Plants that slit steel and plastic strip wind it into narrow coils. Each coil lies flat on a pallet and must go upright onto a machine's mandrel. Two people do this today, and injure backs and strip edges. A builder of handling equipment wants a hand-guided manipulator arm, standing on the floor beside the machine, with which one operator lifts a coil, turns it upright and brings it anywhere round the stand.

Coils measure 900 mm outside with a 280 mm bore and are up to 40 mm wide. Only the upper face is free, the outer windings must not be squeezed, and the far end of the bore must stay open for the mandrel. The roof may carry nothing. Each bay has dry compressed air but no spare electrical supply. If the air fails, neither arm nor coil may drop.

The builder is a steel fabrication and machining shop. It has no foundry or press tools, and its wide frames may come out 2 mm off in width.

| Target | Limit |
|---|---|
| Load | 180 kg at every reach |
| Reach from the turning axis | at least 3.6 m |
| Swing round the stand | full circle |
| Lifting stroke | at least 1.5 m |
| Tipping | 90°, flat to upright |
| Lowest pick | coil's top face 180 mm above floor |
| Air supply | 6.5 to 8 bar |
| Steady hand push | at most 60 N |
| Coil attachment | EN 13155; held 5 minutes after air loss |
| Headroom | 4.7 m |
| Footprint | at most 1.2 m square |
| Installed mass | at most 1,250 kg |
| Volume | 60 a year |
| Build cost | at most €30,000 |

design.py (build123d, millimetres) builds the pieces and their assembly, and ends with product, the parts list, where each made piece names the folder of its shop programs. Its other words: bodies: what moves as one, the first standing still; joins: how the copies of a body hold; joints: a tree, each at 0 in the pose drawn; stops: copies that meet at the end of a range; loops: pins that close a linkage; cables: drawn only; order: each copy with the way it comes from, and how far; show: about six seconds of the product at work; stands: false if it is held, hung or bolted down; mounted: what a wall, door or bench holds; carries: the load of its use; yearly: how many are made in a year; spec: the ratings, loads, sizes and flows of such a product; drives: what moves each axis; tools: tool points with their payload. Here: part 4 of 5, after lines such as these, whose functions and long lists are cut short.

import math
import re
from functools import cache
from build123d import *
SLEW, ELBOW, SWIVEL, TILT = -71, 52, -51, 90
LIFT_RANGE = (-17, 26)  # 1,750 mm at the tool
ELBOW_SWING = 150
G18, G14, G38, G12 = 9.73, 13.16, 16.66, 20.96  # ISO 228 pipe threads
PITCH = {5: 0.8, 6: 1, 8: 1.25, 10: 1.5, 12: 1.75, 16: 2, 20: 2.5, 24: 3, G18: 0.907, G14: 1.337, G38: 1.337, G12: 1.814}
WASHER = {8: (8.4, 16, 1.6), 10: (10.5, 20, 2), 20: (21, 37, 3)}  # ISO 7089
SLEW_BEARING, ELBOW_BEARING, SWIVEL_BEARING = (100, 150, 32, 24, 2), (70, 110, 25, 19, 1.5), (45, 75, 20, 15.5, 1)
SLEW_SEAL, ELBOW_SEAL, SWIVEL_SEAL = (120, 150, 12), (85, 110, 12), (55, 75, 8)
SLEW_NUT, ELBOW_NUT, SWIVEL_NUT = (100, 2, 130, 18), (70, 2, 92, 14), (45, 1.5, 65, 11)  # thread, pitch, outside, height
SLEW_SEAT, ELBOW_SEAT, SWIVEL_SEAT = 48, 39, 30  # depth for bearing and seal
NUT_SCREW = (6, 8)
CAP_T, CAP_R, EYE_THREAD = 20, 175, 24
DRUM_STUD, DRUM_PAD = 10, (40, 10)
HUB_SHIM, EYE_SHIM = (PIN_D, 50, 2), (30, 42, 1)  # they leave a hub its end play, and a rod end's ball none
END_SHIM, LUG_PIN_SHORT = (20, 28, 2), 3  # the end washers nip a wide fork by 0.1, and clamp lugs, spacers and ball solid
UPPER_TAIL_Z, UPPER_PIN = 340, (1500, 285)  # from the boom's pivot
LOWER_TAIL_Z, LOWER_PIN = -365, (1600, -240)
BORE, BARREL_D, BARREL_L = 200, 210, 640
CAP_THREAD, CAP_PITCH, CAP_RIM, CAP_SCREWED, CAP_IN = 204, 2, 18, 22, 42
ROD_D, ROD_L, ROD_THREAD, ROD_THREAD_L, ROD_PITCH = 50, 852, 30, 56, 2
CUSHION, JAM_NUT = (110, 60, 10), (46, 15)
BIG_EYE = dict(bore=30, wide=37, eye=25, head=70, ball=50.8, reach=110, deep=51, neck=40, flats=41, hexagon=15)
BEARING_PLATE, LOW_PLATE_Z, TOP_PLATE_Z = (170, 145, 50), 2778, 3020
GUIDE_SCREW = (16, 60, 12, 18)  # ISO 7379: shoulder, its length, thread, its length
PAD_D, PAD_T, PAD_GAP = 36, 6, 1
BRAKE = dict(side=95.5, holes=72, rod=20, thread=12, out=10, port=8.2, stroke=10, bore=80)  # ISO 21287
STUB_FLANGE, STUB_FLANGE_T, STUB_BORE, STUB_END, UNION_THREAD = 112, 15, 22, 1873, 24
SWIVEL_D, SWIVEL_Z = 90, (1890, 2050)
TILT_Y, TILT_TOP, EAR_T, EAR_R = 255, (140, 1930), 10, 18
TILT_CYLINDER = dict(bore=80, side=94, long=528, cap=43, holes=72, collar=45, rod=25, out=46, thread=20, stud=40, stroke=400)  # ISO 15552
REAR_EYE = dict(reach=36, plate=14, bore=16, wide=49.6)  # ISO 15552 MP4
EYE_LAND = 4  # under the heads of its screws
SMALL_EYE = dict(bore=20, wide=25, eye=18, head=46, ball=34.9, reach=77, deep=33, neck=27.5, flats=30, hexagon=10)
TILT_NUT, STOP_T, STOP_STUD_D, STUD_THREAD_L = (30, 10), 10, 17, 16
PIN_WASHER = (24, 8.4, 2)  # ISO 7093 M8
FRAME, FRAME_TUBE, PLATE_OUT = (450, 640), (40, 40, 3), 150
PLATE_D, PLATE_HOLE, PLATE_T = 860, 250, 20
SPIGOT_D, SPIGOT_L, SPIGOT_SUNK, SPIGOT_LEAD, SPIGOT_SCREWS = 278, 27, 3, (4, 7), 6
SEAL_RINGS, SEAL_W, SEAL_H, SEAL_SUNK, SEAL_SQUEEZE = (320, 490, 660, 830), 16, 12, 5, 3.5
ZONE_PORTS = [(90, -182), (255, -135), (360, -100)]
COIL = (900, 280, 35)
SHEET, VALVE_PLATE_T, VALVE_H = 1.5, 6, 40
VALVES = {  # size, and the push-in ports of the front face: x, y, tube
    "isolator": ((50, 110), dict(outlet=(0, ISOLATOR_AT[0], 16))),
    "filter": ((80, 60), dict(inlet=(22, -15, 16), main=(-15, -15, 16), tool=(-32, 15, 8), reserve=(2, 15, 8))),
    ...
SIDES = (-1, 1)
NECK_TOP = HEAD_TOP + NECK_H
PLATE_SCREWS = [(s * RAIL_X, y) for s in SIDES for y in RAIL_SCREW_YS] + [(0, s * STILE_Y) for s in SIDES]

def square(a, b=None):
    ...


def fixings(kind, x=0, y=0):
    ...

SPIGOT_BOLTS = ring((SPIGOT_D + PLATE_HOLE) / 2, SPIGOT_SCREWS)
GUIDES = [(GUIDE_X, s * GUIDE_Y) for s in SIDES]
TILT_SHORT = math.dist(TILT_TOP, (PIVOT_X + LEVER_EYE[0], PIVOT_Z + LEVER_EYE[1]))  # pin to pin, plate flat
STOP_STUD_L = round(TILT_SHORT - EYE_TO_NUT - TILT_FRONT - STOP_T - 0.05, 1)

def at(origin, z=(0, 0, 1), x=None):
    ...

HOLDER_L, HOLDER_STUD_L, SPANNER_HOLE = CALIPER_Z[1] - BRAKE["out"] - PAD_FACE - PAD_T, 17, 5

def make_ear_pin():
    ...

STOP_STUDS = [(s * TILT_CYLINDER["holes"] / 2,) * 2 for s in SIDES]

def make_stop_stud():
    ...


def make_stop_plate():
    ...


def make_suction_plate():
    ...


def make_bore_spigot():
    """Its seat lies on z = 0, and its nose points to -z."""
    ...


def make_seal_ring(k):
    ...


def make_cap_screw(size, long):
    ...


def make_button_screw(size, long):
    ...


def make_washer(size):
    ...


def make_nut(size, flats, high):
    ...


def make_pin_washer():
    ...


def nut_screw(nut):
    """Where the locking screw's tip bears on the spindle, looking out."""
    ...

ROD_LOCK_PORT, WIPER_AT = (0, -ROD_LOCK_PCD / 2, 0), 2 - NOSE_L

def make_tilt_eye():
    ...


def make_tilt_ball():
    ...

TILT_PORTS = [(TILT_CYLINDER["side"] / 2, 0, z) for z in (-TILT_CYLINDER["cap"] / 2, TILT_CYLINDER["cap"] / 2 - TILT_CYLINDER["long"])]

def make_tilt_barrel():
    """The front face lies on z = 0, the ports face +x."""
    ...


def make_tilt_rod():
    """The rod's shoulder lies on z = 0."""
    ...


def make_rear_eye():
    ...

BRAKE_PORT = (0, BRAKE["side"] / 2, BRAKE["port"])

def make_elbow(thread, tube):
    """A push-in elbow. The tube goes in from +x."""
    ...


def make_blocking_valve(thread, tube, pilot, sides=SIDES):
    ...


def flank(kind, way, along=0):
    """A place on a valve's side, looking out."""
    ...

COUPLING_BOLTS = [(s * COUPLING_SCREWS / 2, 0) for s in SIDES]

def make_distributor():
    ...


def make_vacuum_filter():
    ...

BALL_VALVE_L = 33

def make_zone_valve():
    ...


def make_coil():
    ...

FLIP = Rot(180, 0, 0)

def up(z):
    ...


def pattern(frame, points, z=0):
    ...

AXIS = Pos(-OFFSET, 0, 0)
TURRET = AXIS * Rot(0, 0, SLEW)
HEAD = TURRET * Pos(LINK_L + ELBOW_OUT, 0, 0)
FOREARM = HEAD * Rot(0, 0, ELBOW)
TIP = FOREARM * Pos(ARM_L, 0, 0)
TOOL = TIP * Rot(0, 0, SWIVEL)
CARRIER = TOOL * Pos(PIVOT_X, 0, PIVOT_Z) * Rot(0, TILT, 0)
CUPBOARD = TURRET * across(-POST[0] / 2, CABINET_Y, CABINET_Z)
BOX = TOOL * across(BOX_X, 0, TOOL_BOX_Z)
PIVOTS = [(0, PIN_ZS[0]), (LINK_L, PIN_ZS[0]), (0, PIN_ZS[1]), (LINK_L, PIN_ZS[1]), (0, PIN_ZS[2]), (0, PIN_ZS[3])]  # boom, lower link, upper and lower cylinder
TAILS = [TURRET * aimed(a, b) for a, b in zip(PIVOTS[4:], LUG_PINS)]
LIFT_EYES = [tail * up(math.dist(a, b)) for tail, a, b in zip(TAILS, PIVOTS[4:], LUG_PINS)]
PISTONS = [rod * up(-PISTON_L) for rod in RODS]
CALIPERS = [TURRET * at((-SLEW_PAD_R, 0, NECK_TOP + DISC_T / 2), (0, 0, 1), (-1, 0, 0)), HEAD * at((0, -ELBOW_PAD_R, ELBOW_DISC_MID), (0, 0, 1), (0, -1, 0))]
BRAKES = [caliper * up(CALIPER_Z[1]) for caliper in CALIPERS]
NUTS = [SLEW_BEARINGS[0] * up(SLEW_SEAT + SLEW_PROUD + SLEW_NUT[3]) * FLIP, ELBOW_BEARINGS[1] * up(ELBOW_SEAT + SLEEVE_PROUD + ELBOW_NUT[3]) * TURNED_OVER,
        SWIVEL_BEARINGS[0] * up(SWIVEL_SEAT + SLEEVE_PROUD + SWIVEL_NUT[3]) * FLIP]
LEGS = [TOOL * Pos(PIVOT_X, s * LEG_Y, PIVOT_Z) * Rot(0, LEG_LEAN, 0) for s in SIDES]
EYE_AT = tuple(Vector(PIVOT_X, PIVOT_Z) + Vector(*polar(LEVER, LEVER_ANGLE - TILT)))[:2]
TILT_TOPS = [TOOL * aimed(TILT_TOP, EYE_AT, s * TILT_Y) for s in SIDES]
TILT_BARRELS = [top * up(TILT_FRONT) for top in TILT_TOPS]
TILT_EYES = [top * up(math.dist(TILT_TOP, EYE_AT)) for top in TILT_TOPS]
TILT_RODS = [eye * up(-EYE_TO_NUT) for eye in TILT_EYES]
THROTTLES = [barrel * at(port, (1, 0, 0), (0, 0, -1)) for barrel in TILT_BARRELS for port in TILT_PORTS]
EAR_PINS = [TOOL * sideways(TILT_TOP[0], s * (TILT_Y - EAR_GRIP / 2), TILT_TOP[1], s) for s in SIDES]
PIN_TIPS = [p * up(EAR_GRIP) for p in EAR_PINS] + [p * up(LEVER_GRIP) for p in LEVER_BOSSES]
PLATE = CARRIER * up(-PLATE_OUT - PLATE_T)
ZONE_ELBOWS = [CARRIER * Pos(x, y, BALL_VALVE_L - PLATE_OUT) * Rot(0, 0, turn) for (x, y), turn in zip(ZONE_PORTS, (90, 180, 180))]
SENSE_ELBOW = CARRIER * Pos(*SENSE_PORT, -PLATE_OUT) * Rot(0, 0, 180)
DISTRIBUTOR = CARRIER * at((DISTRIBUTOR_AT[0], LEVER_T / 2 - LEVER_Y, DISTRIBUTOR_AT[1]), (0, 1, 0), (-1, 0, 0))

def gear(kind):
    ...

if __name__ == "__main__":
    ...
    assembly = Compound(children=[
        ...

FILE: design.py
        PLATE * make_suction_plate(),  # Suction plate-1
        PLATE * up(SPIGOT_SUNK) * make_bore_spigot(),  # Bore spigot-1
        *[p * make_cap_screw(6, 30) for p in pattern(PLATE, SPIGOT_BOLTS, PLATE_T)],  # Spigot screw
        *[p * make_washer(8) for p in pattern(CARRIER, PLATE_SCREWS, FRAME_TUBE[2] - PLATE_OUT)],  # Plate washer
        *[p * make_cap_screw(8, 16) for p in pattern(CARRIER, PLATE_SCREWS, FRAME_TUBE[2] - PLATE_OUT + WASHER[8][2])],  # Plate screw
        PLATE * up(SEAL_SUNK - SEAL_H) * make_seal_ring(0),  # First seal ring-1
        PLATE * up(SEAL_SUNK - SEAL_H) * make_seal_ring(1),  # Second seal ring-1
        PLATE * up(SEAL_SUNK - SEAL_H) * make_seal_ring(2),  # Third seal ring-1
        PLATE * up(SEAL_SUNK - SEAL_H) * make_seal_ring(3),  # Rim seal ring-1
        *[p * make_zone_valve() for p in pattern(CARRIER, ZONE_PORTS, -PLATE_OUT)],  # Zone valve
        *[p * make_elbow(G14, 8) for p in ZONE_ELBOWS],  # Zone elbow
        SENSE_ELBOW * make_elbow(G18, 4),  # Sense elbow-1
        DISTRIBUTOR * make_distributor(),  # Distributor-1
        *[p * make_cap_screw(5, 50) for p in pattern(DISTRIBUTOR, fixings("distributor"), VALVE_H)],  # Distributor screw
        DISTRIBUTOR * flank("distributor", (0, 1)) * make_vacuum_filter(),  # Vacuum filter-1

        *[p * make_rear_eye() for p in TILT_TOPS],  # Rear eye
        *[p * FLIP * make_cap_screw(10, 20) for top in TILT_TOPS for p in pattern(top, square(TILT_CYLINDER["holes"]), REAR_EYE["reach"] - EYE_LAND)],  # Eye screw
        *[p * make_ear_pin() for p in EAR_PINS],  # Ear pin
        *[p * make_pin_washer() for p in PIN_TIPS],  # Pin washer
        *[p * up(PIN_WASHER[2]) * make_button_screw(8, 16) for p in PIN_TIPS],  # Pin screw
        *[p * make_tilt_barrel() for p in TILT_BARRELS],  # Tilt cylinder
        *[p * make_tilt_rod() for p in TILT_RODS],  # Tilt rod
        *[p * make_nut(TILT_CYLINDER["thread"], *TILT_NUT) for p in TILT_RODS],  # Tilt nut
        *[p * make_tilt_eye() for p in TILT_EYES],  # Tilt eye
        *[p * make_tilt_ball() for p in TILT_EYES],  # Tilt ball
        *[p * make_blocking_valve(G38, 8, 4, (1,)) for p in THROTTLES[::2]],  # Front throttle
        *[p * make_blocking_valve(G38, 8, 4) for p in THROTTLES[1::2]],  # Rear throttle
        *[p * make_stop_stud() for barrel in TILT_BARRELS for p in pattern(barrel, STOP_STUDS)],  # Stop stud
        *[p * up(STOP_STUD_L) * make_stop_plate() for p in TILT_BARRELS],  # Stop plate
        *[p * make_cap_screw(8, 20) for barrel in TILT_BARRELS for p in pattern(barrel, STOP_STUDS, STOP_STUD_L + STOP_T)],  # Stop screw

        PLATE * up(SEAL_SUNK - SEAL_H + SEAL_SQUEEZE - COIL[2]) * make_coil(),  # Coil-1
    ])


# ================================================================ pieces

ORANGE, DARK, GREY = "#e8481c paint", "#1c1f22 paint", "#c4c7c6 paint"
S355, DC01, C45, ALLOY, CASE = "structural steel S355", "steel DC01", "steel C45", "alloy steel 42CrMo4", "case-hardening steel 16MnCr5"
ALUMINIUM, SHAFT = "aluminium 6061-T6", "hardened shaft steel"


def made(material, finish, names, **words):
    return {name: {"folder": name.lower().replace(" ", "_"), "material": material, "finish": finish, **words} for name in names.split(", ")}


def standard(names):
    return {name: {"bought": size} for name, size in names.items()}


def unit(name, finish, material, grams, *threads, **words):
    return {"bought": name, "finish": finish, "material": material, "grams": grams, **({"threads": list(threads)} if threads else {}), **words}


def thread(male, d, long, place=Location(), pitch=None):
    """A thread that runs from its place along z."""
    return {"male": male, "d": d, "pitch": pitch or PITCH[d], "from": list(place.position), "to": list((place * up(long)).position)}


def taper_bearing(name, size, bearing, grams):
    sold = "taper roller bearing {} {}x{}x{}".format(size, *bearing)
    return {f"{name} cup": unit(sold, "steel", "steel", round(0.35 * grams)), f"{name} cone": unit(sold, "steel", "steel", round(0.65 * grams))}


def lip_seal(seal, grams):
    return unit("radial shaft seal {}x{}x{} NBR".format(*seal), "black rubber", "rubber NBR", grams)


def lock_nut(size, nut, grams):
    return unit(f"lock nut {size} M{nut[0]}x{nut[1]}, tapped for its locking screw", "blackened steel", "steel", grams, thread(False, nut[0], nut[3], pitch=nut[1]),
                thread(False, NUT_SCREW[0], (nut[2] - nut[0]) / 2, nut_screw(nut)))


def fitting(name, size, grams, long=7, finish="black plastic"):
    return unit(name, finish, "brass", grams, thread(True, size, -long))


def valve(name, grams, *threads, finish="aluminium"):
    return unit(name, finish, "aluminium", grams, *threads)


def shims(shim, grams):
    return unit("shim rings DIN 988 {}x{}, a pack of about {} mm".format(*shim), "steel", "steel", grams)


def brake_cylinder(name, newtons, grams):
    sold = f"spring-applied brake cylinder {newtons} N, bore 80, stroke 10, air-released at 5 bar, 10 bar"
    return {f"{name} brake cylinder": valve(sold, round(0.8 * grams), thread(False, G18, -7.5, at(BRAKE_PORT, (0, 1, 0)))),
            f"{name} brake rod": unit(sold, "steel", "steel", round(0.2 * grams), thread(False, BRAKE["thread"], 20, up(-BRAKE["out"])))}


LIFT_ROD_END, TILT_ROD_END = "female rod end M30 x 2, right-hand, bore 30, 88 kN", "female rod end M20 x 1.5, right-hand, bore 20, 42.5 kN"
TILT_SOLD = "air cylinder ISO 15552 80x400, double acting, cushioned, 10 bar"
BRAKE_FORCES = (4200, 2100)  # slew, elbow
SLEW_UNION_SOLD, TOOL_UNION_SOLD = "rotary union for air G1/2, 10 bar", "four-way rotary union for air M24x1.5, 10 bar, with tube tails and a keyed plug on its rotor"
HINGE_SOLD, TOP_HINGE_SOLD, LOCK_SOLD = "weld-on lift-off hinge 60x10, right-hand", "weld-on lift-off hinge 60x10, left-hand", "cam lock 19x20"
CAP_THREADS = [thread(True, CAP_THREAD, CAP_SCREWED - 6, up(4), CAP_PITCH)]

PIECES = {
    **made(S355, DARK, "Base plate, Column, Long gusset, Short gusset, Column cap, Saddle, Column flange, Head back, Head cheek, Head top, Slew stay, Short tail lug, Long tail lug, Tail plate"),
    **made(S355, DARK, "Tail hub", folder="hub"),
    **made(S355, ORANGE, "Neck, Turret base, Post, Post gusset, Drum pad, Post cap, Pin boss, Caliper lug, Cabinet rail, Hub, Boom, Boom cap, Lug pad, Upper lug, Lower lug, Lower bar"),
    **made(S355, ORANGE, "Elbow cheek, Elbow wall, Bearing plate, Elbow web, Stop fin, Drag housing, Post hub, Drop post, Knee plate, Forearm, Swivel pad, Tip cover"),
    **made(S355, ORANGE, "Swivel housing, Cross beam, Beam cap, Tank boss, Box pad, Leg, Foot, Cylinder ear, Drum tab, Bow arm, Tool stay, Handle bow, Grip strap, Control panel"),
    **made(S355, ORANGE, "Pivot tube, Left lever, Right lever, Lever boss, Carrier rail, Carrier stile"),
    **made(S355, "zinc steel", "Cabinet plate, Box plate, End washer, Stop plate, Slew disc, Elbow disc, Stop peg"),
    **made(DC01, GREY, "Cabinet, Cabinet door, Lock keeper, Tool box, Box cover"),
    **made(DC01, "zinc steel", "Knob panel"),
    **made(ALLOY, "steel", "Slew spindle, Elbow spindle, Swivel stub, Axle"),
    **made(CASE, "steel", "Turret pin, Elbow pin, Lug pin"),
    **made(C45, "zinc steel", "Slew sleeve, Elbow sleeve, Swivel sleeve, Eye spacer, Lever pin, Ear pin"),
    **made(C45, "zinc steel", "Stop stud", threads=[thread(True, 10, STUD_THREAD_L - 3 * PITCH[10], up(-STUD_THREAD_L))]),
    **made(C45, "zinc steel", "Pad holder", threads=[thread(True, BRAKE["thread"], HOLDER_STUD_L - 3 * PITCH[BRAKE["thread"]], up(HOLDER_L + 3 * PITCH[BRAKE["thread"]]))]),
    **made(C45, "blackened steel", "Pivot flange"),
    **made(SHAFT, "black chrome", "Piston rod"),
    **made("spring steel", "steel", "Drag spring"),
    **made("phosphor bronze", "bronze", "Thrust washer"),
    **made("phenolic laminate", "#5a3a22 plastic", "Drag pad"),
    **made(ALUMINIUM, "aluminium", "Caliper, Piston, Grip bar, Hub spacer, Bore spigot"),
    **made(ALUMINIUM, "aluminium", "Rear cap, Front cap", threads=CAP_THREADS),
    **made(ALUMINIUM, "aluminium", "Barrel", threads=[thread(False, CAP_THREAD, CAP_SCREWED, up(z), CAP_PITCH) for z in (0, BARREL_L - CAP_SCREWED)]),
    **made(ALUMINIUM, ORANGE, "Suction plate"),
    **made("rubber NBR", "black rubber", "Cushion, Stop buffer"),
    **made("foam", "black rubber", "First seal ring, Second seal ring, Third seal ring, Rim seal ring"),
    **made(S355, DARK, "Column top"),
    **standard({
        "Head washer": "ISO7089 M20", "Head bolt": "ISO4017 M20x45", "Neck screw": "ISO4762 M16x50", "Turret screw": "ISO4762 M16x50", "Disc screw": "ISO7380 M8x20",
        "Slew brake screw": "ISO4762 M8x120", "Elbow brake screw": "ISO4762 M8x80", "Rod lock screw": "ISO4762 M8x120", "Clamp screw": "ISO4762 M6x45",
        "Jack screw": "ISO4017 M20x40", "Head dowel": "ISO2338 16x40", "Peg dowel": "ISO2338 10x30", "Drag screw": "ISO4026 M24x20", "Coupling screw": "ISO7380 M6x12",
        "Nut screw": "ISO4026 M6x8", "Cabinet screw": "ISO7380 M8x16", "Box screw": "ISO4762 M5x16", "Valve screw": "ISO4762 M5x45",
        "End bolt": "ISO4017 M12x25", "Tail screw": "ISO4762 M12x40", "Cap ring": "ORING 193x4", "Rod ring": "ORING 26x2.5", "Elbow screw": "ISO4762 M12x40",
        "Peg screw": "ISO4762 M10x30", "Tip screw": "ISO7380 M6x12", "Stub screw": "ISO4762 M12x35", "Grip screw": "ISO7380 M8x20", "Cover screw": "TAPPING 4.2x9.5",
        "Tilt outer ring": "BEARING 6205", "Tilt inner ring": "BEARING 6205", "Flange washer": "ISO7089 M10", "Axle screw": "ISO4026 M8x8",
        "Plate washer": "ISO7089 M8", "Plate screw": "ISO4762 M8x16", "Distributor screw": "ISO4762 M5x50", "Eye screw": "ISO4762 M10x20", "Stop screw": "ISO4762 M8x20",
        "Pin screw": "ISO7380 M8x16", "Reserve screw": "ISO7380 M8x12", "Panel screw": "ISO7380 M6x8", "Spigot screw": "ISO4762 M6x30", "Flange dowel": "ISO2338 6x32"}),
    "Flange screw": {"bought": "ISO4762 M10x40", "finish": "zinc steel"},
    **taper_bearing("Slew", "32020 X", SLEW_BEARING, 1900),
    **taper_bearing("Elbow", "32014 X", ELBOW_BEARING, 850),
    **taper_bearing("Swivel", "32009 X", SWIVEL_BEARING, 340),
    "Slew seal": lip_seal(SLEW_SEAL, 120), "Elbow seal": lip_seal(ELBOW_SEAL, 75), "Swivel seal": lip_seal(SWIVEL_SEAL, 30),
    "Slew nut": lock_nut("KMK 20", SLEW_NUT, 700), "Elbow nut": lock_nut("KMK 14", ELBOW_NUT, 270), "Swivel nut": lock_nut("KMK 9", SWIVEL_NUT, 130),
    "Anchor": unit("bonded anchor M24 with nut and washer", "zinc steel", "steel", 400),
    "Lifting eye": unit("eye bolt DIN 580 M24", "zinc steel", "steel", 870, thread(True, EYE_THREAD, -36)),
    "Needle bearing": unit("machined needle bearing NK 40/30 40x50x30, 44 kN dynamic, 88 kN static", "steel", "steel", 125),
    "Pivot seal": unit("sealing ring G 40x50x4 NBR", "black rubber", "rubber NBR", 5),
    "Hub shim": shims(HUB_SHIM, 11), "Eye shim": shims(EYE_SHIM, 5), "End shim": shims(END_SHIM, 5),
    "Swivel ring": unit("bore circlip without lugs 75 x 2.5, groove 78 x 2.65", "blackened steel", "spring steel", 21),
    "Rod bush": unit("wrapped PTFE-lined bush 50x55x40", "bronze", "steel", 125),
    "Rod seal": unit("pneumatic rod seal 50x60x7 NBR", "black rubber", "rubber NBR", 7),
    "Rod wiper": unit("rod wiper 50x58x6 NBR", "black rubber", "rubber NBR", 5),
    "Rod lock": valve("self-reinforcing rod lock for a 50 mm rod, spring-applied, 25 kN both ways, air-released at 4 bar", 6500, thread(False, G18, 8, Pos(ROD_LOCK_PORT))),
    "Guide bush": unit("wrapped PTFE-lined bush 16x18x15", "bronze", "steel", 6),
    "Brake pad": unit("moulded friction lining 36x6, friction 0.4", "#4a4038 plastic", "bakelite", 11),
    "Piston seal": unit("low-friction piston seal 200x188x7.5 NBR", "black rubber", "rubber NBR", 31),
    "Guide band": unit("split PTFE guide band 200x197x15", "#6b5a3a plastic", "PTFE", 33, flexible=True),
    "Rod nut": unit("thin nut ISO 8675 M30x2", "zinc steel", "steel", 110, thread(False, ROD_THREAD, JAM_NUT[1], pitch=ROD_PITCH)),
    "Lift eye": unit(LIFT_ROD_END, "zinc steel", "steel", 900, thread(False, ROD_THREAD, BIG_EYE["deep"], up(-BIG_EYE["reach"]), ROD_PITCH)),
    "Lift ball": unit(LIFT_ROD_END, "steel", "steel", 230),
    "Grip": unit("rubber grip sleeve 32x22, cut to length", "black rubber", "rubber EPDM", 150),
    "Grommet": unit("open rubber grommet for a 20 mm hole, bore 15, flange 24, 1.5 mm panel", "black rubber", "rubber", 1.9, flexible=True),
    "Large grommet": unit("open rubber grommet for a 25 mm hole, bore 19, flange 30, 1.5 mm panel", "black rubber", "rubber", 3, flexible=True),
    "Blind grommet": unit("closed rubber grommet for a 50 mm hole, 5 mm panel", "black rubber", "rubber", 22, flexible=True),
    "Hose clamp": unit("twin tube clamp for 14 and 6 mm, with cover plate", "black plastic", "PP", 50),
    "Hinge pin": unit(HINGE_SOLD, GREY, "steel", 28), "Hinge socket": unit(HINGE_SOLD, GREY, "steel", 18),
    "Top hinge pin": unit(TOP_HINGE_SOLD, GREY, "steel", 28), "Top hinge socket": unit(TOP_HINGE_SOLD, GREY, "steel", 18),
    "Lock barrel": unit(LOCK_SOLD, "chrome", "zinc", 45, thread(True, 19, -20, pitch=1)), "Lock cam": unit(LOCK_SOLD, "zinc steel", "steel", 12),
    "Lock nut": unit("panel nut M19x1", "zinc steel", "steel", 4, thread(False, 19, 3, pitch=1)),
    "Slew union": unit(SLEW_UNION_SOLD, "brass", "brass", 700), "Slew union rotor": unit(SLEW_UNION_SOLD, "steel", "steel", 160, thread(True, G12, 14)),
    "Tool union": valve(TOOL_UNION_SOLD, 560), "Tool union rotor": unit(TOOL_UNION_SOLD, "steel", "steel", 200, thread(True, UNION_THREAD, 14, pitch=1.5)),
    "Supply elbow": fitting("push-in elbow G1/2 for 16 mm tube", G12, 70),
    "Brake elbow": fitting("push-in elbow G1/8 for 6 mm tube", G18, 11),
    "Zone elbow": fitting("push-in elbow G1/4 for 8 mm tube", G14, 20),
    "Sense elbow": fitting("push-in elbow G1/8 for 4 mm tube, with a 0.5 mm restrictor", G18, 9),
    "Tank elbow": fitting("push-in elbow G3/8 for 8 mm tube", G38, 30),
    "Release throttle": fitting("one-way inlet throttle with quick exhaust G1/8 for 6 mm tube", G18, 16),
    "Blocking valve": fitting("piloted check valve with hose-burst valve and a 0.8 mm tap on its cylinder side, G1/2 for 16 mm tube, 10 bar", G12, 200, finish="chrome"),
    "Front throttle": fitting("piloted blocking valve with exhaust throttle, G3/8 for 8 mm tube", G38, 90),
    "Rear throttle": fitting("piloted blocking valve with exhaust throttle and through pilot, G3/8 for 8 mm tube", G38, 90),
    "Silencer": fitting("sintered silencer G1/2", G12, 55, finish="bronze"),
    "Vacuum filter": fitting("in-line vacuum filter G3/8 for 12 mm tube, with a check valve that only a blow-off of over 1 bar forces", G38, 90, finish="brass"),
    "Zone valve": unit("mini ball valve G1/4", "chrome", "brass", 60, thread(True, G14, -9), thread(False, G14, -9, up(BALL_VALVE_L))),
    **brake_cylinder("Slew", BRAKE_FORCES[0], 2800),
    **brake_cylinder("Elbow", BRAKE_FORCES[1], 1700),
    "Tilt cylinder": valve(TILT_SOLD, 4300, *[thread(False, G38, -10, at(p, (1, 0, 0))) for p in TILT_PORTS],
                           *[thread(False, 10, 18, Pos(x, y, z)) for x, y in square(TILT_CYLINDER["holes"]) for z in (-18, -TILT_CYLINDER["long"])]),
    "Tilt rod": unit(TILT_SOLD, "chrome", "steel", 2400, thread(True, TILT_CYLINDER["thread"], TILT_CYLINDER["stud"], pitch=1.5)),
    "Tilt nut": unit("thin nut ISO 8675 M20x1.5", "zinc steel", "steel", 35, thread(False, TILT_CYLINDER["thread"], TILT_NUT[1], pitch=1.5)),
    "Tilt eye": unit(TILT_ROD_END, "zinc steel", "steel", 310, thread(False, TILT_CYLINDER["thread"], SMALL_EYE["deep"], up(-SMALL_EYE["reach"]), 1.5)),
    "Tilt ball": unit(TILT_ROD_END, "steel", "steel", 75),
    "Rear eye": valve("rear eye bracket ISO 15552 MP4 for bore 80", 400),
    "Guide screw": unit("shoulder screw 16 x 60, M12, ISO 7379, 12.9", "blackened steel", "steel", 140, thread(True, GUIDE_SCREW[2], 4 - GUIDE_SCREW[3], up(-4))),
    "Pin washer": unit("large washer ISO 7093 M8", "zinc steel", "steel", 6),
    "Tube plug": unit("ribbed plug for 26.9 mm tube", "black plastic", "LDPE", 3),
    "Hose tie": unit("cable tie 300x4.8", "black plastic", "PA6", 1.5, flexible=True),
    "Handle tie": unit("cable tie 160x4.8", "black plastic", "PA6", 1, flexible=True),
    "Reservoir": unit("air and vacuum reservoir 1 l, 10 bar, on an M10 stud", ORANGE, "steel", 1400, thread(True, DRUM_STUD, 1 - DRUM_PAD[1])),
    "Reserve tank": unit("compressed-air tank 5 l, 10 bar, on two feet", GREY, "steel", 4000),
    "Isolator": valve("lockable 3/2 shut-off and dump valve for 16 mm tube, 10 bar", 600, finish="#c0281e paint"),
    "Filter": valve("filter 5 um with automatic drain and check valves in its main and reserve outlets, 10 bar", 700),
    "Balance regulator": valve("air-piloted precision regulator 0 to 8 bar, 3,000 l/min", 700),
    "Guard valve": valve("air logic block: 3/2 hold valve, cylinder threshold valve, pilot comparator, parking check valve, multi-tube socket", 1200),
    "Bleed valve": valve("lockable 2/2 bleed valve with a silencer and a 40 mm gauge, 0 to 10 bar", 450),
    "Loom coupling": valve("keyed multi-tube coupling, four ways", 200, *[thread(False, 6, -10, Pos(x, y)) for x, y in COUPLING_BOLTS]),
    "Valve island": valve("air logic island: 5/3 tilt valve, run latch, lever gate, vacuum and supply sensing valves, set-down interlock, two-hand release, whistle", 1700),
    "Ejector": valve("air-saving multistage vacuum ejector -0.85 bar, 300 l/min, with check valve and silencer", 450, finish="black plastic"),
    "Grip valve": valve("bistable 3/2 vacuum valve G3/8 with blow-off, air-piloted", 260, thread(True, G38, -9)),
    "Distributor": valve("vacuum manifold G3/8, three ways", 260, thread(False, G38, -9, flank("distributor", (0, 1)))),
    "Button box": unit("pneumatic push-button station, three 3/2 valves, multi-tube socket", "#e2e2dc plastic", "ABS", 260),
    "Hand valve": valve("3/2 toggle valve on a multi-tube base", 130),
    "Balance valve": valve("spring-centred 5/3 lever valve on a multi-tube base", 140),
    "Stop valve": unit("latching 3/2 stop valve with a 30 mm mushroom head", "#c0281e plastic", "PA6", 130),
    "Vacuum gauge": unit("vacuum gauge 40 mm, -1 to 0 bar, panel mounted", "black plastic", "brass", 60, thread(True, G14, -16)),
    "Gauge nut": unit("panel nut G1/4", "brass", "brass", 4, thread(False, G14, 4)),
    "Rate knob": unit("panel throttle valve 22 mm", "black plastic", "PA6", 30, thread(True, 22, -24, pitch=1)),
    "Pilot regulator": unit("miniature panel pressure regulator 22 mm, 0 to 8 bar, no bleed", "black plastic", "aluminium", 45, thread(True, 22, -24, pitch=1)),
    "Knob nut": unit("panel nut M22x1", "black plastic", "PA6", 1, thread(False, 22, 2.5, pitch=1)),
    "Coil": unit("coil of white plastic strip 900x280x35", "#efece4 plastic", "PP", 18000, prop=True),
}


# ================================================================ bodies, joins and joints


def copies(text):
    """Names of copies from a list such as "Neck, Hub 3, Pin boss 1-8"."""
    entries = [re.fullmatch(r"(.+?)(?: (\d+)(?:-(\d+))?)?", entry.strip()).groups() for entry in text.split(",")]
    return [f"{name}-{k}" for name, first, last in entries for k in range(int(first or 1), int(last or first or 1) + 1)]


def nth(name, k, count=2):
    """The kth set of copies, where each set has count of them."""
    return f"{name} {count * (k - 1) + 1}-{count * k}"


def joined(how, firsts, seconds):
    """The first copies shared out evenly among the second ones."""
    a, b = copies(firsts), copies(seconds)
    return [[name, b[k * len(b) // len(a)], how] for k, name in enumerate(a)]


def point(frame, *local):
    return [round(v, 3) for v in (frame * Pos(*local)).position] if local else point(frame, 0, 0, 0)


def heading(frame, *local):
    return [round(v, 6) for v in ((frame * Pos(*local)).position - frame.position).normalized()]


LIFT_CYLINDERS, TILT_CYLINDERS, PARKED = ("upper", "lower"), ("left", "right"), ("slew", "elbow")
TAIL_LUGS = ("Short tail lug", "Long tail lug")

BODIES = {
    "frame": copies("Base plate"),
    "turret": copies("""Slew cone 1-2, Slew spindle, Slew sleeve, Slew nut, Nut screw, Slew union rotor, Supply elbow, Turret base, Turret screw 1-8, Post 1-2, Post gusset 1-4, Drum pad,
        Post cap 1-2, Pin boss 1-8, Caliper lug, Cabinet rail 1-2, Guide screw 1-2, Cabinet, Cabinet door, Hinge pin, Hinge socket, Top hinge pin, Top hinge socket,
        Lock keeper, Lock barrel, Lock nut, Lock cam, Cabinet plate, Cabinet screw 1-4, Filter, Balance regulator, Guard valve, Bleed valve, Valve screw 1-8, Grommet 1-7, Grommet 19-20,
        Large grommet 1-3, Reservoir, Reserve tank, Reserve screw 1-4, Hub shim 1-2, Hub shim 5-6, Hub shim 9-12, End shim 1-8,
        Turret pin 1-4, End washer 1-8, End bolt 1-8, Thrust washer 1-2, Thrust washer 5-6, Thrust washer 9-12"""),
    "boom": copies("""Boom, Hose clamp 1-5, Clamp screw 1-5, Boom cap 1-2, Hub 1-2, Needle bearing 1-4, Lug pad 1-2, Upper lug 1-2, Lower lug 1-2, Lug pin 1-2, Eye spacer 1-4,
        Hub spacer 1-2, Pivot seal 1-4, Eye shim 1-4, Lift ball 1-2, End washer 13-16, End bolt 13-16"""),
    "lower link": copies("Lower bar 1-2, Hub 3-4, Needle bearing 5-8, Hub spacer 3-4, Pivot seal 5-8"),
    "elbow head": copies("""Elbow cheek 1-2, Elbow wall, Bearing plate 1-2, Elbow web 1-2, Elbow cup 1-2, Elbow seal 1-2, Elbow pin 1-2, End washer 9-12, End bolt 9-12, Thrust washer 3-4,
        Thrust washer 7-8, Hub shim 3-4, Hub shim 7-8, End shim 9-12, Caliper lug 2, Guide screw 3-4, Stop fin, Drag housing, Drag pad, Drag spring, Drag screw"""),
    "forearm": copies("""Elbow cone 1-2, Elbow spindle, Elbow sleeve, Elbow nut, Elbow disc, Elbow screw 1-8, Stop peg, Stop buffer 1-2, Peg dowel, Peg screw 1-2, Post hub, Drop post,
        Knee plate, Forearm, Blind grommet, Loom coupling, Coupling screw 1-2, Swivel pad, Tip cover, Tip screw 1-2, Swivel stub, Stub screw 1-4, Swivel cone 1-2, Swivel sleeve, Swivel nut,
        Nut screw 2-3, Tool union rotor"""),
    "tool frame": copies("""Swivel housing, Swivel ring 1-2, Swivel cup 1-2, Swivel seal 1-2, Tool union, Cross beam, Beam cap 1-2, Tank boss 1-2, Grip valve, Tank elbow, Box pad 1-2, Leg 1-2, Foot 1-2,
        Cylinder ear 1-4, Drum tab, Reservoir 2, Bow arm 1-2, Tool stay, Handle bow, Tube plug 1-2, Grip strap 1-4, Control panel 1-2, Grip bar 1-2, Grip 1-2, Grip screw 1-4, Button box 1-2,
        Hand valve, Balance valve, Stop valve 1-2, Tool box, Box plate, Box screw 1-4, Valve island, Ejector, Valve screw 9-24, Grommet 8-18, Box cover, Cover screw 1-4, Vacuum gauge,
        Gauge nut, Rate knob, Pilot regulator 1-2, Knob nut 1-3, Pivot flange 1-2, Tilt outer ring 1-2, Flange washer 1-8, Flange screw 1-8, Ear pin 1-2, Pin washer 1-2, Pin screw 1-2,
        Knob panel, Panel screw 1-2, Flange dowel 1-2, Hose tie 1-3, Handle tie 1-6"""),
    "carrier": copies("""Tilt inner ring 1-2, Axle 1-2, Pivot tube, Axle screw 1-2, Left lever, Right lever, Lever boss 1-2, Lever pin 1-2, Pin washer 3-4, Pin screw 3-4, Tilt ball 1-2, Carrier rail 1-2,
        Carrier stile 1-2, Suction plate, Plate washer 1-8, Plate screw 1-8, First seal ring, Second seal ring, Third seal ring, Rim seal ring, Zone valve 1-3, Zone elbow 1-3,
        Sense elbow, Distributor, Distributor screw 1-2, Vacuum filter, Bore spigot, Spigot screw 1-6, Coil"""),
}
for k, (lifts, tilts, parked) in enumerate(zip(LIFT_CYLINDERS, TILT_CYLINDERS, PARKED), 1):
    BODIES[f"{lifts} barrel"] = copies(f"""Tail hub {k}, {nth("Needle bearing", 4 + k)}, {TAIL_LUGS[k - 1]} 1-2, Tail plate {k}, {nth("Tail screw", k, 4)}, Rear cap {k}, Barrel {k},
        Front cap {k}, Cap ring {k}, Cap ring {2 + k}, Cushion {k}, Rod bush {k}, Rod seal {k}, Rod lock {k}, {nth("Rod lock screw", k, 4)}, Rod wiper {k}, Release throttle {k},
        Blocking valve {k}, Silencer {k}, Hub spacer {4 + k}, {nth("Pivot seal", 4 + k)}""")
    BODIES[f"{lifts} rod"] = copies(f"Piston rod {k}, Rod ring {k}, Piston {k}, Piston seal {k}, Guide band {k}, {nth('Rod nut', k)}, Lift eye {k}")
    BODIES[f"{tilts} tilt barrel"] = copies(f"""Rear eye {k}, {nth("Eye screw", k, 4)}, Tilt cylinder {k}, Front throttle {k}, Rear throttle {k}, {nth("Stop stud", k)}, Stop plate {k}, {nth("Stop screw", k)}""")
    BODIES[f"{tilts} tilt rod"] = copies(f"Tilt rod {k}, Tilt nut {k}, Tilt eye {k}")
    BODIES[f"{parked} caliper"] = copies(f"Caliper {k}, {nth('Guide bush', k, 4)}, Brake pad {k}, {parked.title()} brake cylinder, {parked.title()} brake screw 1-4, Brake elbow {k}")
    BODIES[f"{parked} pad"] = copies(f"{parked.title()} brake rod, Pad holder {k}, Brake pad {k + 2}")

# MAG fillet welds, TIG on the cabinet; the knee is welded through, and the tool frame is leak-tested.
# Both lengths of the column are welded through to the saddle and dressed flush before the flange goes on.
# Screws and nuts beyond the column go in with medium thread locker, pipe threads with sealant.
JOINS = [
    *joined("weld", "Column, Long gusset 1-4, Short gusset 1-4", "Base plate"),
    *joined("weld", "Long gusset 1-4, Short gusset 1-4, Saddle", "Column"),
    *joined("weld", "Saddle, Column cap", "Column top"),
    *joined("weld", "Saddle, Column cap", "Column flange"),
    *joined("weld", "Head cheek 1-2, Head top", "Head back"),
    *joined("weld", "Head cheek 1-2, Head cheek 1-2, Bow arm 1-2", "Head top, Slew stay, Tool stay"),
    *joined("weld", "Post 1-2, Post gusset 1-4, Caliper lug", "Turret base"),
    *joined("weld", "Post gusset 1-4", "Post 1-2"),
    *joined("weld", "Post cap 1-2", "Post 1-2"),
    *joined("weld", "Pin boss 1-8", "Post 1-2"),
    *joined("weld", "Cabinet rail 1-2, Drum pad", "Post"),
    *joined("weld", "Hinge pin, Top hinge pin, Lock keeper", "Cabinet"),
    *joined("weld", "Hinge socket, Top hinge socket", "Cabinet door"),
    *joined("weld", "Hub 1-2, Boom cap 1-2, Lug pad 1-2", "Boom"),
    *joined("weld", "Upper lug 1-2, Lower lug 1-2", "Lug pad 1-2"),
    *joined("weld", "Lower bar 1-2, Lower bar 1-2, Short tail lug 1-2, Long tail lug 1-2", "Hub 3-4, Tail hub 1-2"),
    *joined("weld", "Short tail lug 1-2, Long tail lug 1-2", "Tail plate 1-2"),
    *joined("weld", "Elbow cheek 1-2, Bearing plate 1-2, Elbow web 1-2, Stop fin, Caliper lug 2, Drag housing", "Elbow wall"),
    *joined("weld", "Stop fin, Caliper lug 2", "Bearing plate"),
    *joined("weld", "Elbow web 1-2, Elbow web 1-2", "Bearing plate 1-2"),
    *joined("weld", "Post hub, Knee plate", "Drop post"),
    *joined("weld", "Knee plate, Swivel pad", "Forearm"),
    *joined("weld", "Swivel housing, Beam cap 1-2, Tank boss 1-2, Box pad 1-2, Leg 1-2, Cylinder ear 1-4, Drum tab, Bow arm 1-2", "Cross beam"),
    *joined("weld", "Foot 1-2", "Leg 1-2"),
    *joined("weld", "Bow arm 1-2, Grip strap 1-4, Control panel 1-2", "Handle bow"),
    *joined("weld", "Carrier rail 1-2, Carrier rail 1-2", "Carrier stile 1-2"),
    *joined("weld", "Carrier rail 1-2, Pivot tube, Lever boss 1, Carrier rail 1-2, Pivot tube, Lever boss 2", "Left lever, Right lever"),
    *joined("press", "Slew cup 1-2, Slew seal 1-2", "Neck"),
    *joined("press", "Elbow cup 1-2", "Bearing plate 1-2"),
    *joined("press", "Elbow seal 1-2", "Bearing plate 1-2"),
    *joined("press", "Swivel cup 1-2, Swivel seal 1-2", "Swivel housing"),
    *joined("press", "Slew cone 2, Elbow cone 1, Swivel cone 2", "Slew spindle, Elbow spindle, Swivel stub"),
    *joined("press", "Needle bearing 1-12", "Hub 1-4, Tail hub 1-2"),
    *joined("press", "Pivot seal 1-12", "Hub 1-4, Tail hub 1-2"),
    *joined("press", "Flange dowel 1-2", "Foot 1-2"),
    *joined("press", "Rod bush 1-2", "Front cap 1-2"),
    *joined("press", "Guide bush 1-8", "Caliper 1-2"),
    *joined("press", "Head dowel 1-2", "Column flange"),
    *joined("press", "Peg dowel, Peg dowel", "Elbow disc, Stop peg"),
    *joined("press", "Tilt outer ring 1-2, Tilt inner ring 1-2", "Pivot flange 1-2, Axle 1-2"),
    *joined("press", "Grip 1-2", "Grip bar 1-2"),  # rubber, stretched over its core
    *joined("press", "Tube plug 1-2", "Handle bow"),  # by ribs 1 mm over the bore, drawn as they lie in it
    *joined("snap", "Swivel ring 1-2", "Swivel housing"),
    *joined("tie", "Hose tie 1-3", "Leg"),
    *joined("tie", "Handle tie 1-6", "Handle bow"),
    *joined("glue", "Stop buffer 1-2", "Stop peg"),
    *joined("glue", "Brake pad 1-4, Cushion 1-2", "Caliper 1-2, Pad holder 1-2, Front cap 1-2"),
    *joined("glue", "First seal ring, Second seal ring, Third seal ring, Rim seal ring", "Suction plate"),
]


def joint(name, kind, on, moves, frame, axis, **words):
    return {"name": name, "type": kind, "on": on, "moves": moves, "at": point(frame), "axis": heading(frame, *axis), **words}


def lift_stroke(k, angle):
    pin = Vector(*(UPPER_PIN, LOWER_PIN)[k])
    tail = Vector(0, (UPPER_TAIL_Z, LOWER_TAIL_Z)[k])
    return round((pin.rotate(Axis.Z, angle) - tail).length - (pin - tail).length, 2)


UP, RAISING = (0, 0, 1), (0, -1, 0)
PIVOT_FRAMES = [TURRET * Pos(x, 0, z) for x, z in PIVOTS]
ELBOW_RANGE = [-ELBOW_SWING - ELBOW, ELBOW_SWING - ELBOW]
TILT_STROKE = round(math.dist(TILT_TOP, EYE_AT) - TILT_SHORT, 2)

JOINTS = [
    joint("slew", "hinge", "frame", "turret", AXIS * up(NECK_TOP), UP, holds_by="hand"),
    joint("lift", "hinge", "turret", "boom", PIVOT_FRAMES[0], RAISING, range=list(LIFT_RANGE)),
    joint("head pivot", "hinge", "boom", "elbow head", PIVOT_FRAMES[1], RAISING),
    joint("link pivot", "hinge", "turret", "lower link", PIVOT_FRAMES[2], RAISING),
    joint("elbow", "hinge", "elbow head", "forearm", HEAD * up(LOW_PLATE_Z), UP, range=ELBOW_RANGE, holds_by="hand"),
    joint("swivel", "hinge", "forearm", "tool frame", TOOL * up(SWIVEL_Z[1]), UP, holds_by="hand"),
    joint("tilt", "hinge", "tool frame", "carrier", CARRIER, (0, 1, 0), range=[-TILT, 0]),
]
LOOPS = [{"between": ["lower link", "elbow head"], "at": point(PIVOT_FRAMES[3]), "axis": heading(TURRET, *RAISING)}]
for k, (lifts, tilts, parked, host) in enumerate(zip(LIFT_CYLINDERS, TILT_CYLINDERS, PARKED, ("turret", "elbow head"))):
    JOINTS += [
        joint(f"{lifts} cylinder pivot", "hinge", "turret", f"{lifts} barrel", PIVOT_FRAMES[4 + k], RAISING),
        joint(f"{lifts} stroke", "slide", f"{lifts} barrel", f"{lifts} rod", PISTONS[k], UP, range=sorted(lift_stroke(k, angle) for angle in LIFT_RANGE)),
        joint(f"{tilts} cylinder pivot", "hinge", "tool frame", f"{tilts} tilt barrel", TILT_TOPS[k], (0, 1, 0)),
        joint(f"{tilts} stroke", "slide", f"{tilts} tilt barrel", f"{tilts} tilt rod", TILT_BARRELS[k], UP, range=[-TILT_STROKE, 0]),
        joint(f"{parked} float", "slide", host, f"{parked} caliper", CALIPERS[k] * Pos(*GUIDES[0]), UP, range=[0, PAD_GAP], holds_by="load"),  # the brake's own force lifts it
        joint(f"{parked} brake", "slide", f"{parked} caliper", f"{parked} pad", BRAKES[k], (0, 0, -1), range=[0, 2 * PAD_GAP], after={f"{parked} float": PAD_GAP}),
    ]
    LOOPS += [{"between": [rod, body], "type": "ball", "at": point(eye), "axis": heading(eye, 0, 1, 0)} for rod, body, eye in ((f"{lifts} rod", "boom", LIFT_EYES[k]), (f"{tilts} tilt rod", "carrier", TILT_EYES[k]))]

STOPS = [{"joint": "elbow", "at": angle, "between": [f"Stop buffer-{k}", "Stop fin-1"]} for k, angle in enumerate(ELBOW_RANGE, 1)]
STOPS += [{"joint": "lift", "at": angle, "between": [f"Piston-{k}", f"Cushion-{k}"]} for k, angle in enumerate(LIFT_RANGE, 1)]
STOPS += [{"joint": "tilt", "at": -TILT, "between": ["Tilt nut-1", "Stop plate-1"]}]
for k, parked in enumerate(PARKED, 1):
    STOPS += [{"joint": f"{parked} float", "at": 0, "between": [f"Caliper-{k}", f"Guide screw-{2 * k}"]},
              {"joint": f"{parked} float", "at": PAD_GAP, "between": [f"Brake pad-{k}", f"{parked.title()} disc-1"]},
              {"joint": f"{parked} brake", "at": 2 * PAD_GAP, "between": [f"Brake pad-{k + 2}", f"{parked.title()} disc-1"]}]

# Rated at 7 bar where the lever is shortest, peak at 8 bar. The lift has two 200 mm bores on arms of 340 and 365 mm; its brake is the trapped air and two rod locks,
# which by themselves hold 1.4 times the loaded arm (17.6 kN m against 12.2, boom level). The tilt has two 80 mm bores on 225 mm levers, and blocking valves in all four ports.
# The parking brakes' springs hold 610 N m at the slew and 290 at the elbow. Of a pair of cylinders the first is named for both
DRIVES = [
    {"joint": "lift", "by": ["Barrel-1", "Piston-1"], "rated": 13300, "peak": 15200, "speed": 10, "brake": True},
    {"joint": "tilt", "by": ["Tilt cylinder-1", "Tilt rod-1"], "rated": 930, "peak": 1060, "speed": 25, "brake": True},
    *[{"joint": f"{parked} brake", "by": copies(f"{parked.title()} brake cylinder, {parked.title()} brake rod"), "rated": force, "peak": force, "speed": 50} for parked, force in zip(PARKED, BRAKE_FORCES)],
]


# ================================================================ order of assembly

X, Y, Z = Vector(1, 0, 0), Vector(0, 1, 0), Vector(0, 0, 1)
WORLD = Location()


def put(text, frame=WORLD, way=None, travel=0):
    names = [text] if text.startswith("@") else copies(text)
    return {"put": names, "from": heading(frame, *way), "travel": travel} if way else {"put": names}


def put_along(text, frame, *moves):
    return {**put(text), "path": [[round(move.length * v, 3) for v in heading(frame, *move)] for move in moves]}


def both(name, frame, travel, k=1, count=1):
    """The kth pair of copies, or of sets of copies, each from its own side."""
    return [put(nth(name, 2 * k - 1 + i, count), frame, s * Y, travel) for i, s in enumerate(SIDES)]


def group(name, *steps):
    return {"group": name, "steps": list(steps)}


def built(name, frame, way, travel, *steps):
    """A group that is built aside and then put in."""
    return [group(name, *steps), put(f"@{name}", frame, way, travel)]


def cups(name, seat):
    return [put(f"{name} cup {k}", WORLD, s * Z, seat + 20) for k, s in enumerate(SIDES, 1)]


def tight_cone(name, k, travel):
    """On the bench: the seal goes onto its land, then the cone, warmed to 100 C, slides up to the spindle's shoulder."""
    return [put(f"{name} {part} {k}", WORLD, -SIDES[k - 1] * Z, travel) for part in ("seal", "cone")]


def loose_cone(name, k, nut):
    """Once the spindle stands in its housing and a split ring has pushed the first seal home."""
    return [*[put(f"{name} {part}", WORLD, SIDES[k - 1] * Z, 100) for part in (f"cone {k}", f"seal {k}", "sleeve", "nut")], put(f"Nut screw {nut}", NUTS[nut - 1], -X, 30)]


def hub_bearings(k):
    """The first bearing is pressed to depth, and the second onto the spacer."""
    first, second = both("Needle bearing", TURRET, 45, k)
    return [first, put(f"Hub spacer {k}", TURRET, Y, 200), second, *both("Pivot seal", TURRET, 15, k)]


def pin_ends(k):
    return [*both("End washer", TURRET, 30, k), *both("End bolt", TURRET, 40, k)]

def pinned(pivot, pin, k, way):
    """Thrust washers and shims, the pin, and the shims, washers and bolts at its ends."""
    return [*[put(nth(name, pivot), TURRET, way, 150) for name in ("Thrust washer", "Hub shim")], put(pin, TURRET, Y, 450), *both("End shim", TURRET, 15, k), *pin_ends(k)]


def caliper_steps(k):
    frame, name = CALIPERS[k - 1], PARKED[k - 1]
    brake = f"{name.title()} brake"
    return [*built(f"{name} caliper", frame, Y, 220, put(f"Caliper {k}"), *[put(nth("Guide bush", 2 * k - 1 + i), frame, s * Z, 25) for i, s in enumerate(SIDES)], put(f"Brake pad {k}", frame, Z, 50),
                   *built(f"{name} brake cylinder", frame, Z, 40, put(f"{brake} cylinder, {brake} rod"), put(f"Pad holder {k}", frame, -Z, 30), put(f"Brake pad {k + 2}", frame, -Z, 20)),
                   put(f"{brake} screw 1-4", frame, Z, 130), put(f"Brake elbow {k}", frame, Y, 20)),  # it goes on with air on its port
            put(nth("Guide screw", k), frame, -Z, 90)]


def lift_cylinder(k):
    frame, name = TAILS[k - 1], LIFT_CYLINDERS[k - 1]
    rear, front = ("Silencer", "Blocking valve") if k == 1 else ("Blocking valve", "Silencer")
    return group(
        f"{name} cylinder", put(f"Barrel {k}"),
        *built(f"{name} piston", frame, Z, 750, put(f"Piston {k}"), put(f"Guide band {k}", frame, Z, 40), put(f"Piston seal {k}", frame, -Z, 30),
               *built(f"{name} piston rod", frame, Z, 90, put(f"Piston rod {k}"), put(f"Rod ring {k}", frame, -Z, 80)), put(f"Rod nut {2 * k - 1}", frame, -Z, 30)),
        *built(f"{name} front cap", frame, Z, 850, put(f"Front cap {k}"), put(f"Rod seal {k}", frame, -Z, 30), put(f"Rod bush {k}", frame, Z, 170), put(f"Cushion {k}", frame, -Z, 20),
               put(f"Cap ring {2 + k}", frame, -Z, 150), put(f"{front} {k}", frame, Z, 60)),
        *built(f"{name} rod lock", frame, Z, 800, put(f"Rod lock {k}"), put(f"Rod wiper {k}", frame, Z, 20), put(f"Release throttle {k}", frame, Z, 70)),
        put(nth("Rod lock screw", k, 4), frame, Z, 190),
        *built(f"{name} rear cap", frame, -Z, 60, put(f"Rear cap {k}"), put(f"Cap ring {k}", frame, Z, 20), put(f"{rear} {k}", frame, -Z, 20)),
        put(f"Rod nut {2 * k}", frame, Z, 70), put(f"Lift eye {k}, Lift ball {k}", frame, Z, 60))


def lift_cylinder_steps(k):
    """The tail comes from behind, over the gussets, and is pinned; the cylinder is screwed to it."""
    frame, name, away = TAILS[k - 1], LIFT_CYLINDERS[k - 1], -SIDES[k - 1]
    return [group(f"{name} tail", put(f"Tail hub {k}"), *both(TAIL_LUGS[k - 1], frame, 120), put(f"Tail plate {k}", frame, Z, 30), *hub_bearings(4 + k)), put_along(f"@{name} tail", frame, 100 * X, -450 * Z),
            *pinned(4 + k, f"Turret pin {2 + k}", 2 + k, 2 * Z - X), lift_cylinder(k), put_along(f"@{name} cylinder", frame, 45 * Z, 200 * away * X),
            put(nth("Tail screw", k, 4), frame, -Z, 45), *[put(nth(name, k), WORLD, away * Z, 80) for name in ("Eye spacer", "Eye shim")]]


def tilt_cylinder_steps(k):
    frame, out = TILT_TOPS[k - 1], SIDES[k - 1] * Y
    name = f"{TILT_CYLINDERS[k - 1]} tilt cylinder"
    return [group(name, put(f"Tilt cylinder {k}, Tilt rod {k}"), put(f"Rear eye {k}", frame, -Z, 20), put(nth("Eye screw", k, 4), frame, -Z, 50),
                  put(f"Front throttle {k}, Rear throttle {k}", frame, X, 20), put(nth("Stop stud", k), frame, Z, 30), put(f"Stop plate {k}", frame, Z, 450), put(nth("Stop screw", k), frame, Z, 30),
                  put(f"Tilt nut {k}", frame, Z, 50), put(f"Tilt eye {k}, Tilt ball {k}", frame, Z, 50)),
            put_along(f"@{name}", frame, 38 * X, -250 * out),
            put(f"Ear pin {k}, Lever pin {k}", TOOL, -out, 80), put(f"Pin washer {k}, Pin washer {k + 2}", TOOL, out, 15), put(f"Pin screw {k}, Pin screw {k + 2}", TOOL, out, 30)]


ORDER = [
    put("Base plate"), put("Column", WORLD, Z, 50), put("Long gusset 1-4, Short gusset 1-4", WORLD, Z, 2150), put("Saddle", WORLD, Z, 30), put("Column top", WORLD, Z, 30), put("Column cap", WORLD, Z, 30),
    put("Column flange", WORLD, -X, 30), put("Lifting eye", WORLD, Z, 120), put("Jack screw 1-4", WORLD, Z, 50), put("Anchor 1-8", WORLD, Z, 100), put("Head dowel 1-2", WORLD, -X, 50),
    *built("offset head", WORLD, -X, 50, put("Head top"), put("Head back", WORLD, X, 30), put("Head cheek 1-2", WORLD, -Z, 650), put("Slew stay", WORLD, -X, 320)),
    put("Head washer 1-8", WORLD, -X, 20), put("Head bolt 1-8", WORLD, -X, 60),
    *built("neck", WORLD, Z, 100, put("Neck"), *cups("Slew", SLEW_SEAT), put("Slew disc", WORLD, Z, 30), put("Disc screw 1-6", WORLD, Z, 30),
           *built("slew spindle", WORLD, Z, 280, put("Slew spindle"), *tight_cone("Slew", 2, 280)), *loose_cone("Slew", 1, 1)),
    put_along("Neck screw 1-12", WORLD, -130 * Z, -350 * X), put("Slew union rotor, Slew union", WORLD, -Z, 30), put("Isolator", WORLD, -Y, 30), put("Valve screw 25-26", WORLD, -Y, 60),
    *built("turret", WORLD, Z, 150, put("Turret base"), put("Post 1-2", WORLD, Z, 30), put("Post gusset 1, Post gusset 3", TURRET, -X, 60), put("Post gusset 2, Post gusset 4", TURRET, X, 60),
           put("Post cap 1-2", WORLD, Z, 20), *both("Pin boss", TURRET, 100, count=4), put("Caliper lug", WORLD, -Z, 20), put("Cabinet rail 1-2", TURRET, -X, 20), put("Drum pad", TURRET, -Y, 20)),
    put("Turret screw 1-8", WORLD, Z, 70), put("Supply elbow", WORLD, Z, 30), *caliper_steps(1),

    *built("lower link", TURRET, X, 200, put("Hub 3"), put("Lower bar 1-2", TURRET, X, 40), put("Hub 4", TURRET, X, 40), *hub_bearings(3), *hub_bearings(4)),
    *pinned(3, "Turret pin 2", 2, -X),
    *built("boom", WORLD, Z, 500, put("Boom"), put("Hub 1-2", TURRET, Y, 200), put("Boom cap 1", TURRET, -X, 20), put("Boom cap 2", TURRET, X, 20), put("Lug pad 1", WORLD, Z, 20),
           put("Lug pad 2", WORLD, -Z, 20), put("Upper lug 1-2", WORLD, Z, 20), put("Lower lug 1-2", WORLD, -Z, 20), *hub_bearings(1), *hub_bearings(2),
           put("Hose clamp 1-5", WORLD, Z, 20), put("Clamp screw 1-5", WORLD, Z, 60)),
    *pinned(1, "Turret pin 1", 1, -X),
    *built("elbow head", TURRET, X, 200, put("Elbow wall"), put("Elbow cheek 1-2", HEAD, -X, 20), put("Bearing plate 1-2", HEAD, X, 20), *both("Elbow web", HEAD, 40),
           put("Stop fin, Caliper lug 2", WORLD, -Z, 30), put("Drag housing", HEAD, X, 20), *cups("Elbow", ELBOW_SEAT)),
    *pinned(2, "Elbow pin 1", 5, Z), *pinned(4, "Elbow pin 2", 6, -Z),
    *lift_cylinder_steps(1), put("Lug pin 1", TURRET, Y, 90), *pin_ends(7),
    *lift_cylinder_steps(2), put("Lug pin 2", TURRET, Y, 150), put("End washer 15-16", WORLD, -Z, 80), *both("End bolt", TURRET, 80, 8),

    *built("elbow spindle", WORLD, -Z, 320, put("Elbow spindle"), *tight_cone("Elbow", 1, 280)), *loose_cone("Elbow", 2, 2),
    *built("forearm", WORLD, -Z, 50, put("Forearm"), put("Swivel pad", TIP, X, 130), put("Knee plate", WORLD, Z, 120), put("Drop post", WORLD, Z, 120), put("Post hub", WORLD, Z, 30),
           *built("elbow disc", WORLD, Z, 40, put("Elbow disc"), put("Peg dowel", WORLD, Z, 20), put("Stop peg", WORLD, Z, 40), put("Peg screw 1-2", WORLD, -Z, 40), *both("Stop buffer", FOREARM, 20)),
           *built("swivel stub", WORLD, -Z, 20, put("Swivel stub"), *tight_cone("Swivel", 2, 200)), put_along("Stub screw 1, Stub screw 3", TIP, -40 * Z, -200 * Y), put_along("Stub screw 2, Stub screw 4", TIP, -40 * Z, 200 * Y)),  # in between seal and flange
    put("Elbow screw 1-2, Elbow screw 5-8", WORLD, -Z, 60), put_along("Elbow screw 3-4", FOREARM, -60 * Z, 200 * X),
    *caliper_steps(2), *[put(f"Drag {part}", WORLD, Z, 100) for part in ("pad", "spring", "screw")],
    put("Loom coupling", TIP, X, 180), put("Coupling screw 1-2", WORLD, Z, 20), put("Blind grommet", FOREARM, Y, 20),

    put("Reservoir 1", TURRET, -Y, 30), put("Reserve tank", CUPBOARD, -Z, 50), put("Reserve screw 1-4", CUPBOARD, -Z, 30),
    *built("cabinet", CUPBOARD, Z, 200, put("Cabinet"), put("Hinge pin", CUPBOARD, X, 20), put("Lock keeper", CUPBOARD, Z, 20),
           put("Grommet 1-5, Grommet 19-20, Large grommet 1-3", CUPBOARD, -Z, 20), put("Grommet 6-7", CUPBOARD, Y, 20)),
    put("Cabinet plate", CUPBOARD, Z, 30), put("Cabinet screw 1-4", CUPBOARD, Z, 150), put("Filter, Balance regulator, Guard valve, Bleed valve", CUPBOARD, Z, 100), put("Valve screw 1-8", CUPBOARD, Z, 150),
    group("door", put("Cabinet door"), put("Hinge socket, Top hinge socket", CUPBOARD, X, 20), put("Lock barrel", CUPBOARD, Z, 30), put("Lock nut", CUPBOARD, -Z, 30), put("Lock cam", CUPBOARD, -Z, 20)),
    put_along("@door", CUPBOARD, 30 * Y, 50 * Z), put("Top hinge pin", CUPBOARD, Y, 30),  # the door is hung before coating and stands open until here

    *built("tool frame", WORLD, -Z, 220, put("Cross beam"), put("Swivel housing", WORLD, Z, 120), *both("Beam cap", TOOL, 20), put("Leg 1-2", WORLD, -Z, 30), put("Foot 1-2", LEGS[0], -Z, 30),
           put("Cylinder ear 1-4, Box pad 1-2", TOOL, X, 20), put("Drum tab", TOOL, -X, 20), put("Bow arm 1-2, Tank boss 1-2", WORLD, -Z, 30), put("Tool stay", WORLD, -Z, 100),
           put("Handle bow", TOOL, X, 40), put("Grip strap 2, Grip strap 4", WORLD, -Z, 400),
           put("Control panel 1-2", TOOL, -X, 30), put("Grip strap 1, Grip strap 3", WORLD, -Z, 30),
           *[put(f"Swivel ring {k}", WORLD, s * Z, SWIVEL_SEAT + 20) for k, s in enumerate(SIDES, 1)], *cups("Swivel", SWIVEL_SEAT)),
    *loose_cone("Swivel", 1, 3), put("Tool union rotor, Tool union", WORLD, -Z, 60),  # its tails turn with the rotor, and are plugged in afterwards
    put("Tip cover", TIP, X, 20), put("Tip screw 1-2", TIP, X, 20), put("Reservoir 2", TOOL, Y, 30), put("Grip valve, Tank elbow", WORLD, -Z, 20),
    put("Button box 1-2, Hand valve, Balance valve, Stop valve 1-2", TOOL, X, 100), put("Valve screw 13-24", TOOL, X, 60),
    *built("left grip", TOOL, X, 60, put("Grip bar 1"), put("Grip 1", WORLD, Z, 370)), *built("right grip", TOOL, X, 60, put("Grip bar 2"), put("Grip 2", WORLD, Z, 370)),
    put("Tube plug 1-2, Grip screw 1, Grip screw 3", WORLD, -Z, 30), put("Grip screw 2, Grip screw 4", WORLD, Z, 30),

    *built("carrier", CARRIER, -Z, 450, put("Carrier rail 1-2"), *both("Carrier stile", CARRIER, 60), put("Left lever, Right lever", CARRIER, Z, 30), put("Pivot tube", CARRIER, Y, 520),
           *both("Lever boss", CARRIER, 40),
           *built("suction plate", CARRIER, -Z, 90, put("Suction plate"), put("First seal ring, Second seal ring, Third seal ring, Rim seal ring", CARRIER, -Z, 20),
                  put("Bore spigot", CARRIER, -Z, 20), put("Spigot screw 1-6", CARRIER, Z, 40), put("Zone valve 1-3", CARRIER, Z, 20), put("Zone elbow 1-3, Sense elbow", CARRIER, Z, 20)),
           put("Plate washer 1-8", CARRIER, Z, 45), put("Plate screw 1-8", CARRIER, Z, 60),
           *built("distributor", CARRIER, Y, 60, put("Distributor"), put("Vacuum filter", CARRIER, Z, 20)), put("Distributor screw 1-2", CARRIER, Y, 60)),
    *both("Axle", TOOL, 120), put("Axle screw 1-2", CARRIER, Z, 20), *both("Flange dowel", TOOL, 30),
    *[step for k, (name, s) in enumerate(zip(TILT_CYLINDERS, SIDES), 1)
      for step in built(f"{name} flange", TOOL, s * Y, 30, put(f"Pivot flange {k}"), put(f"Tilt outer ring {k}, Tilt inner ring {k}", TOOL, -s * Y, 30))],
    *both("Flange washer", TOOL, 20, count=4), *both("Flange screw", TOOL, 50, count=4),
    *tilt_cylinder_steps(1), *tilt_cylinder_steps(2),

    *built("tool box", BOX, Z, 200, put("Tool box"), put("Grommet 8-10", BOX, Z, 130), put("Grommet 11-14", BOX, -X, 20), put("Grommet 15-18", BOX, X, 20)),
    put("Box plate", BOX, Z, 130), put("Box screw 1-4", BOX, Z, 130), put("Valve island, Ejector", BOX, Z, 130), put("Valve screw 9-12", BOX, Z, 130),
    *built("knob panel", BOX, Z, 60, put("Knob panel"), put("Vacuum gauge, Rate knob, Pilot regulator 1-2", BOX, Z, 40), put("Gauge nut, Knob nut 1-3", BOX, -Z, 40)),
    put("Panel screw 1-2", BOX, -Y, 15), put("Box cover", BOX, Z, 50),  # the tubes are plugged in before the cover goes on
    put("Cover screw 1, Cover screw 3", BOX, -Y, 15), put("Cover screw 2, Cover screw 4", BOX, Y, 15),
    {**put("Hose tie 1-3, Handle tie 1-6"), "in_place": "tied"}, put("Coil", CARRIER, -Z, 50),
]


# ================================================================ hoses


def on(body, frame, *points):
    return [(body, (frame * Pos(*p)).position) for p in points]


def hose(d, *runs, finish="black rubber", bend=3.2, loops=False):
    """A tube along the corners of its runs, each corner rounded to bend diameters; one that loops hangs free from one body to the next."""
    corners = [corner for run in runs for corner in run]
    ways = [(b[1] - a[1]).normalized() for a, b in zip(corners, corners[1:])]
    through = [(*corners[0], ways[0])]
    for (before, _), (body, p), (after, _), a, b in zip(corners, corners[1:], corners[2:], ways, ways[1:]):
        cut = bend * d * math.tan(math.radians(a.get_angle(b)) / 2)
        arc = [(body, p - a * cut, a), (body, p + b * cut, b)]
        through += arc[1:] if loops and before != body else arc[:1] if cut < 0.5 or loops and after != body else arc
    through.append((*corners[-1], ways[-1]))
    return {"d": d, "finish": finish, "through": [[body, [round(v, 1) for v in p], [round(v, 4) for v in way]] for body, p, way in through]}


def port(body, kind, name, high):
    """From a valve's front port straight out to high over the valve's foot."""
    x, y, _ = VALVES[kind][1][name]
    return on(body, gear(kind)[0] if kind != "distributor" else DISTRIBUTOR, (x, y, VALVE_H - 4), (x, y, high))


def patch(body, start, end, high):
    """A loop between two front ports."""
    return hose(VALVES[start[0]][1][start[1]][2], port(body, *start, high), port(body, *end, high)[::-1])
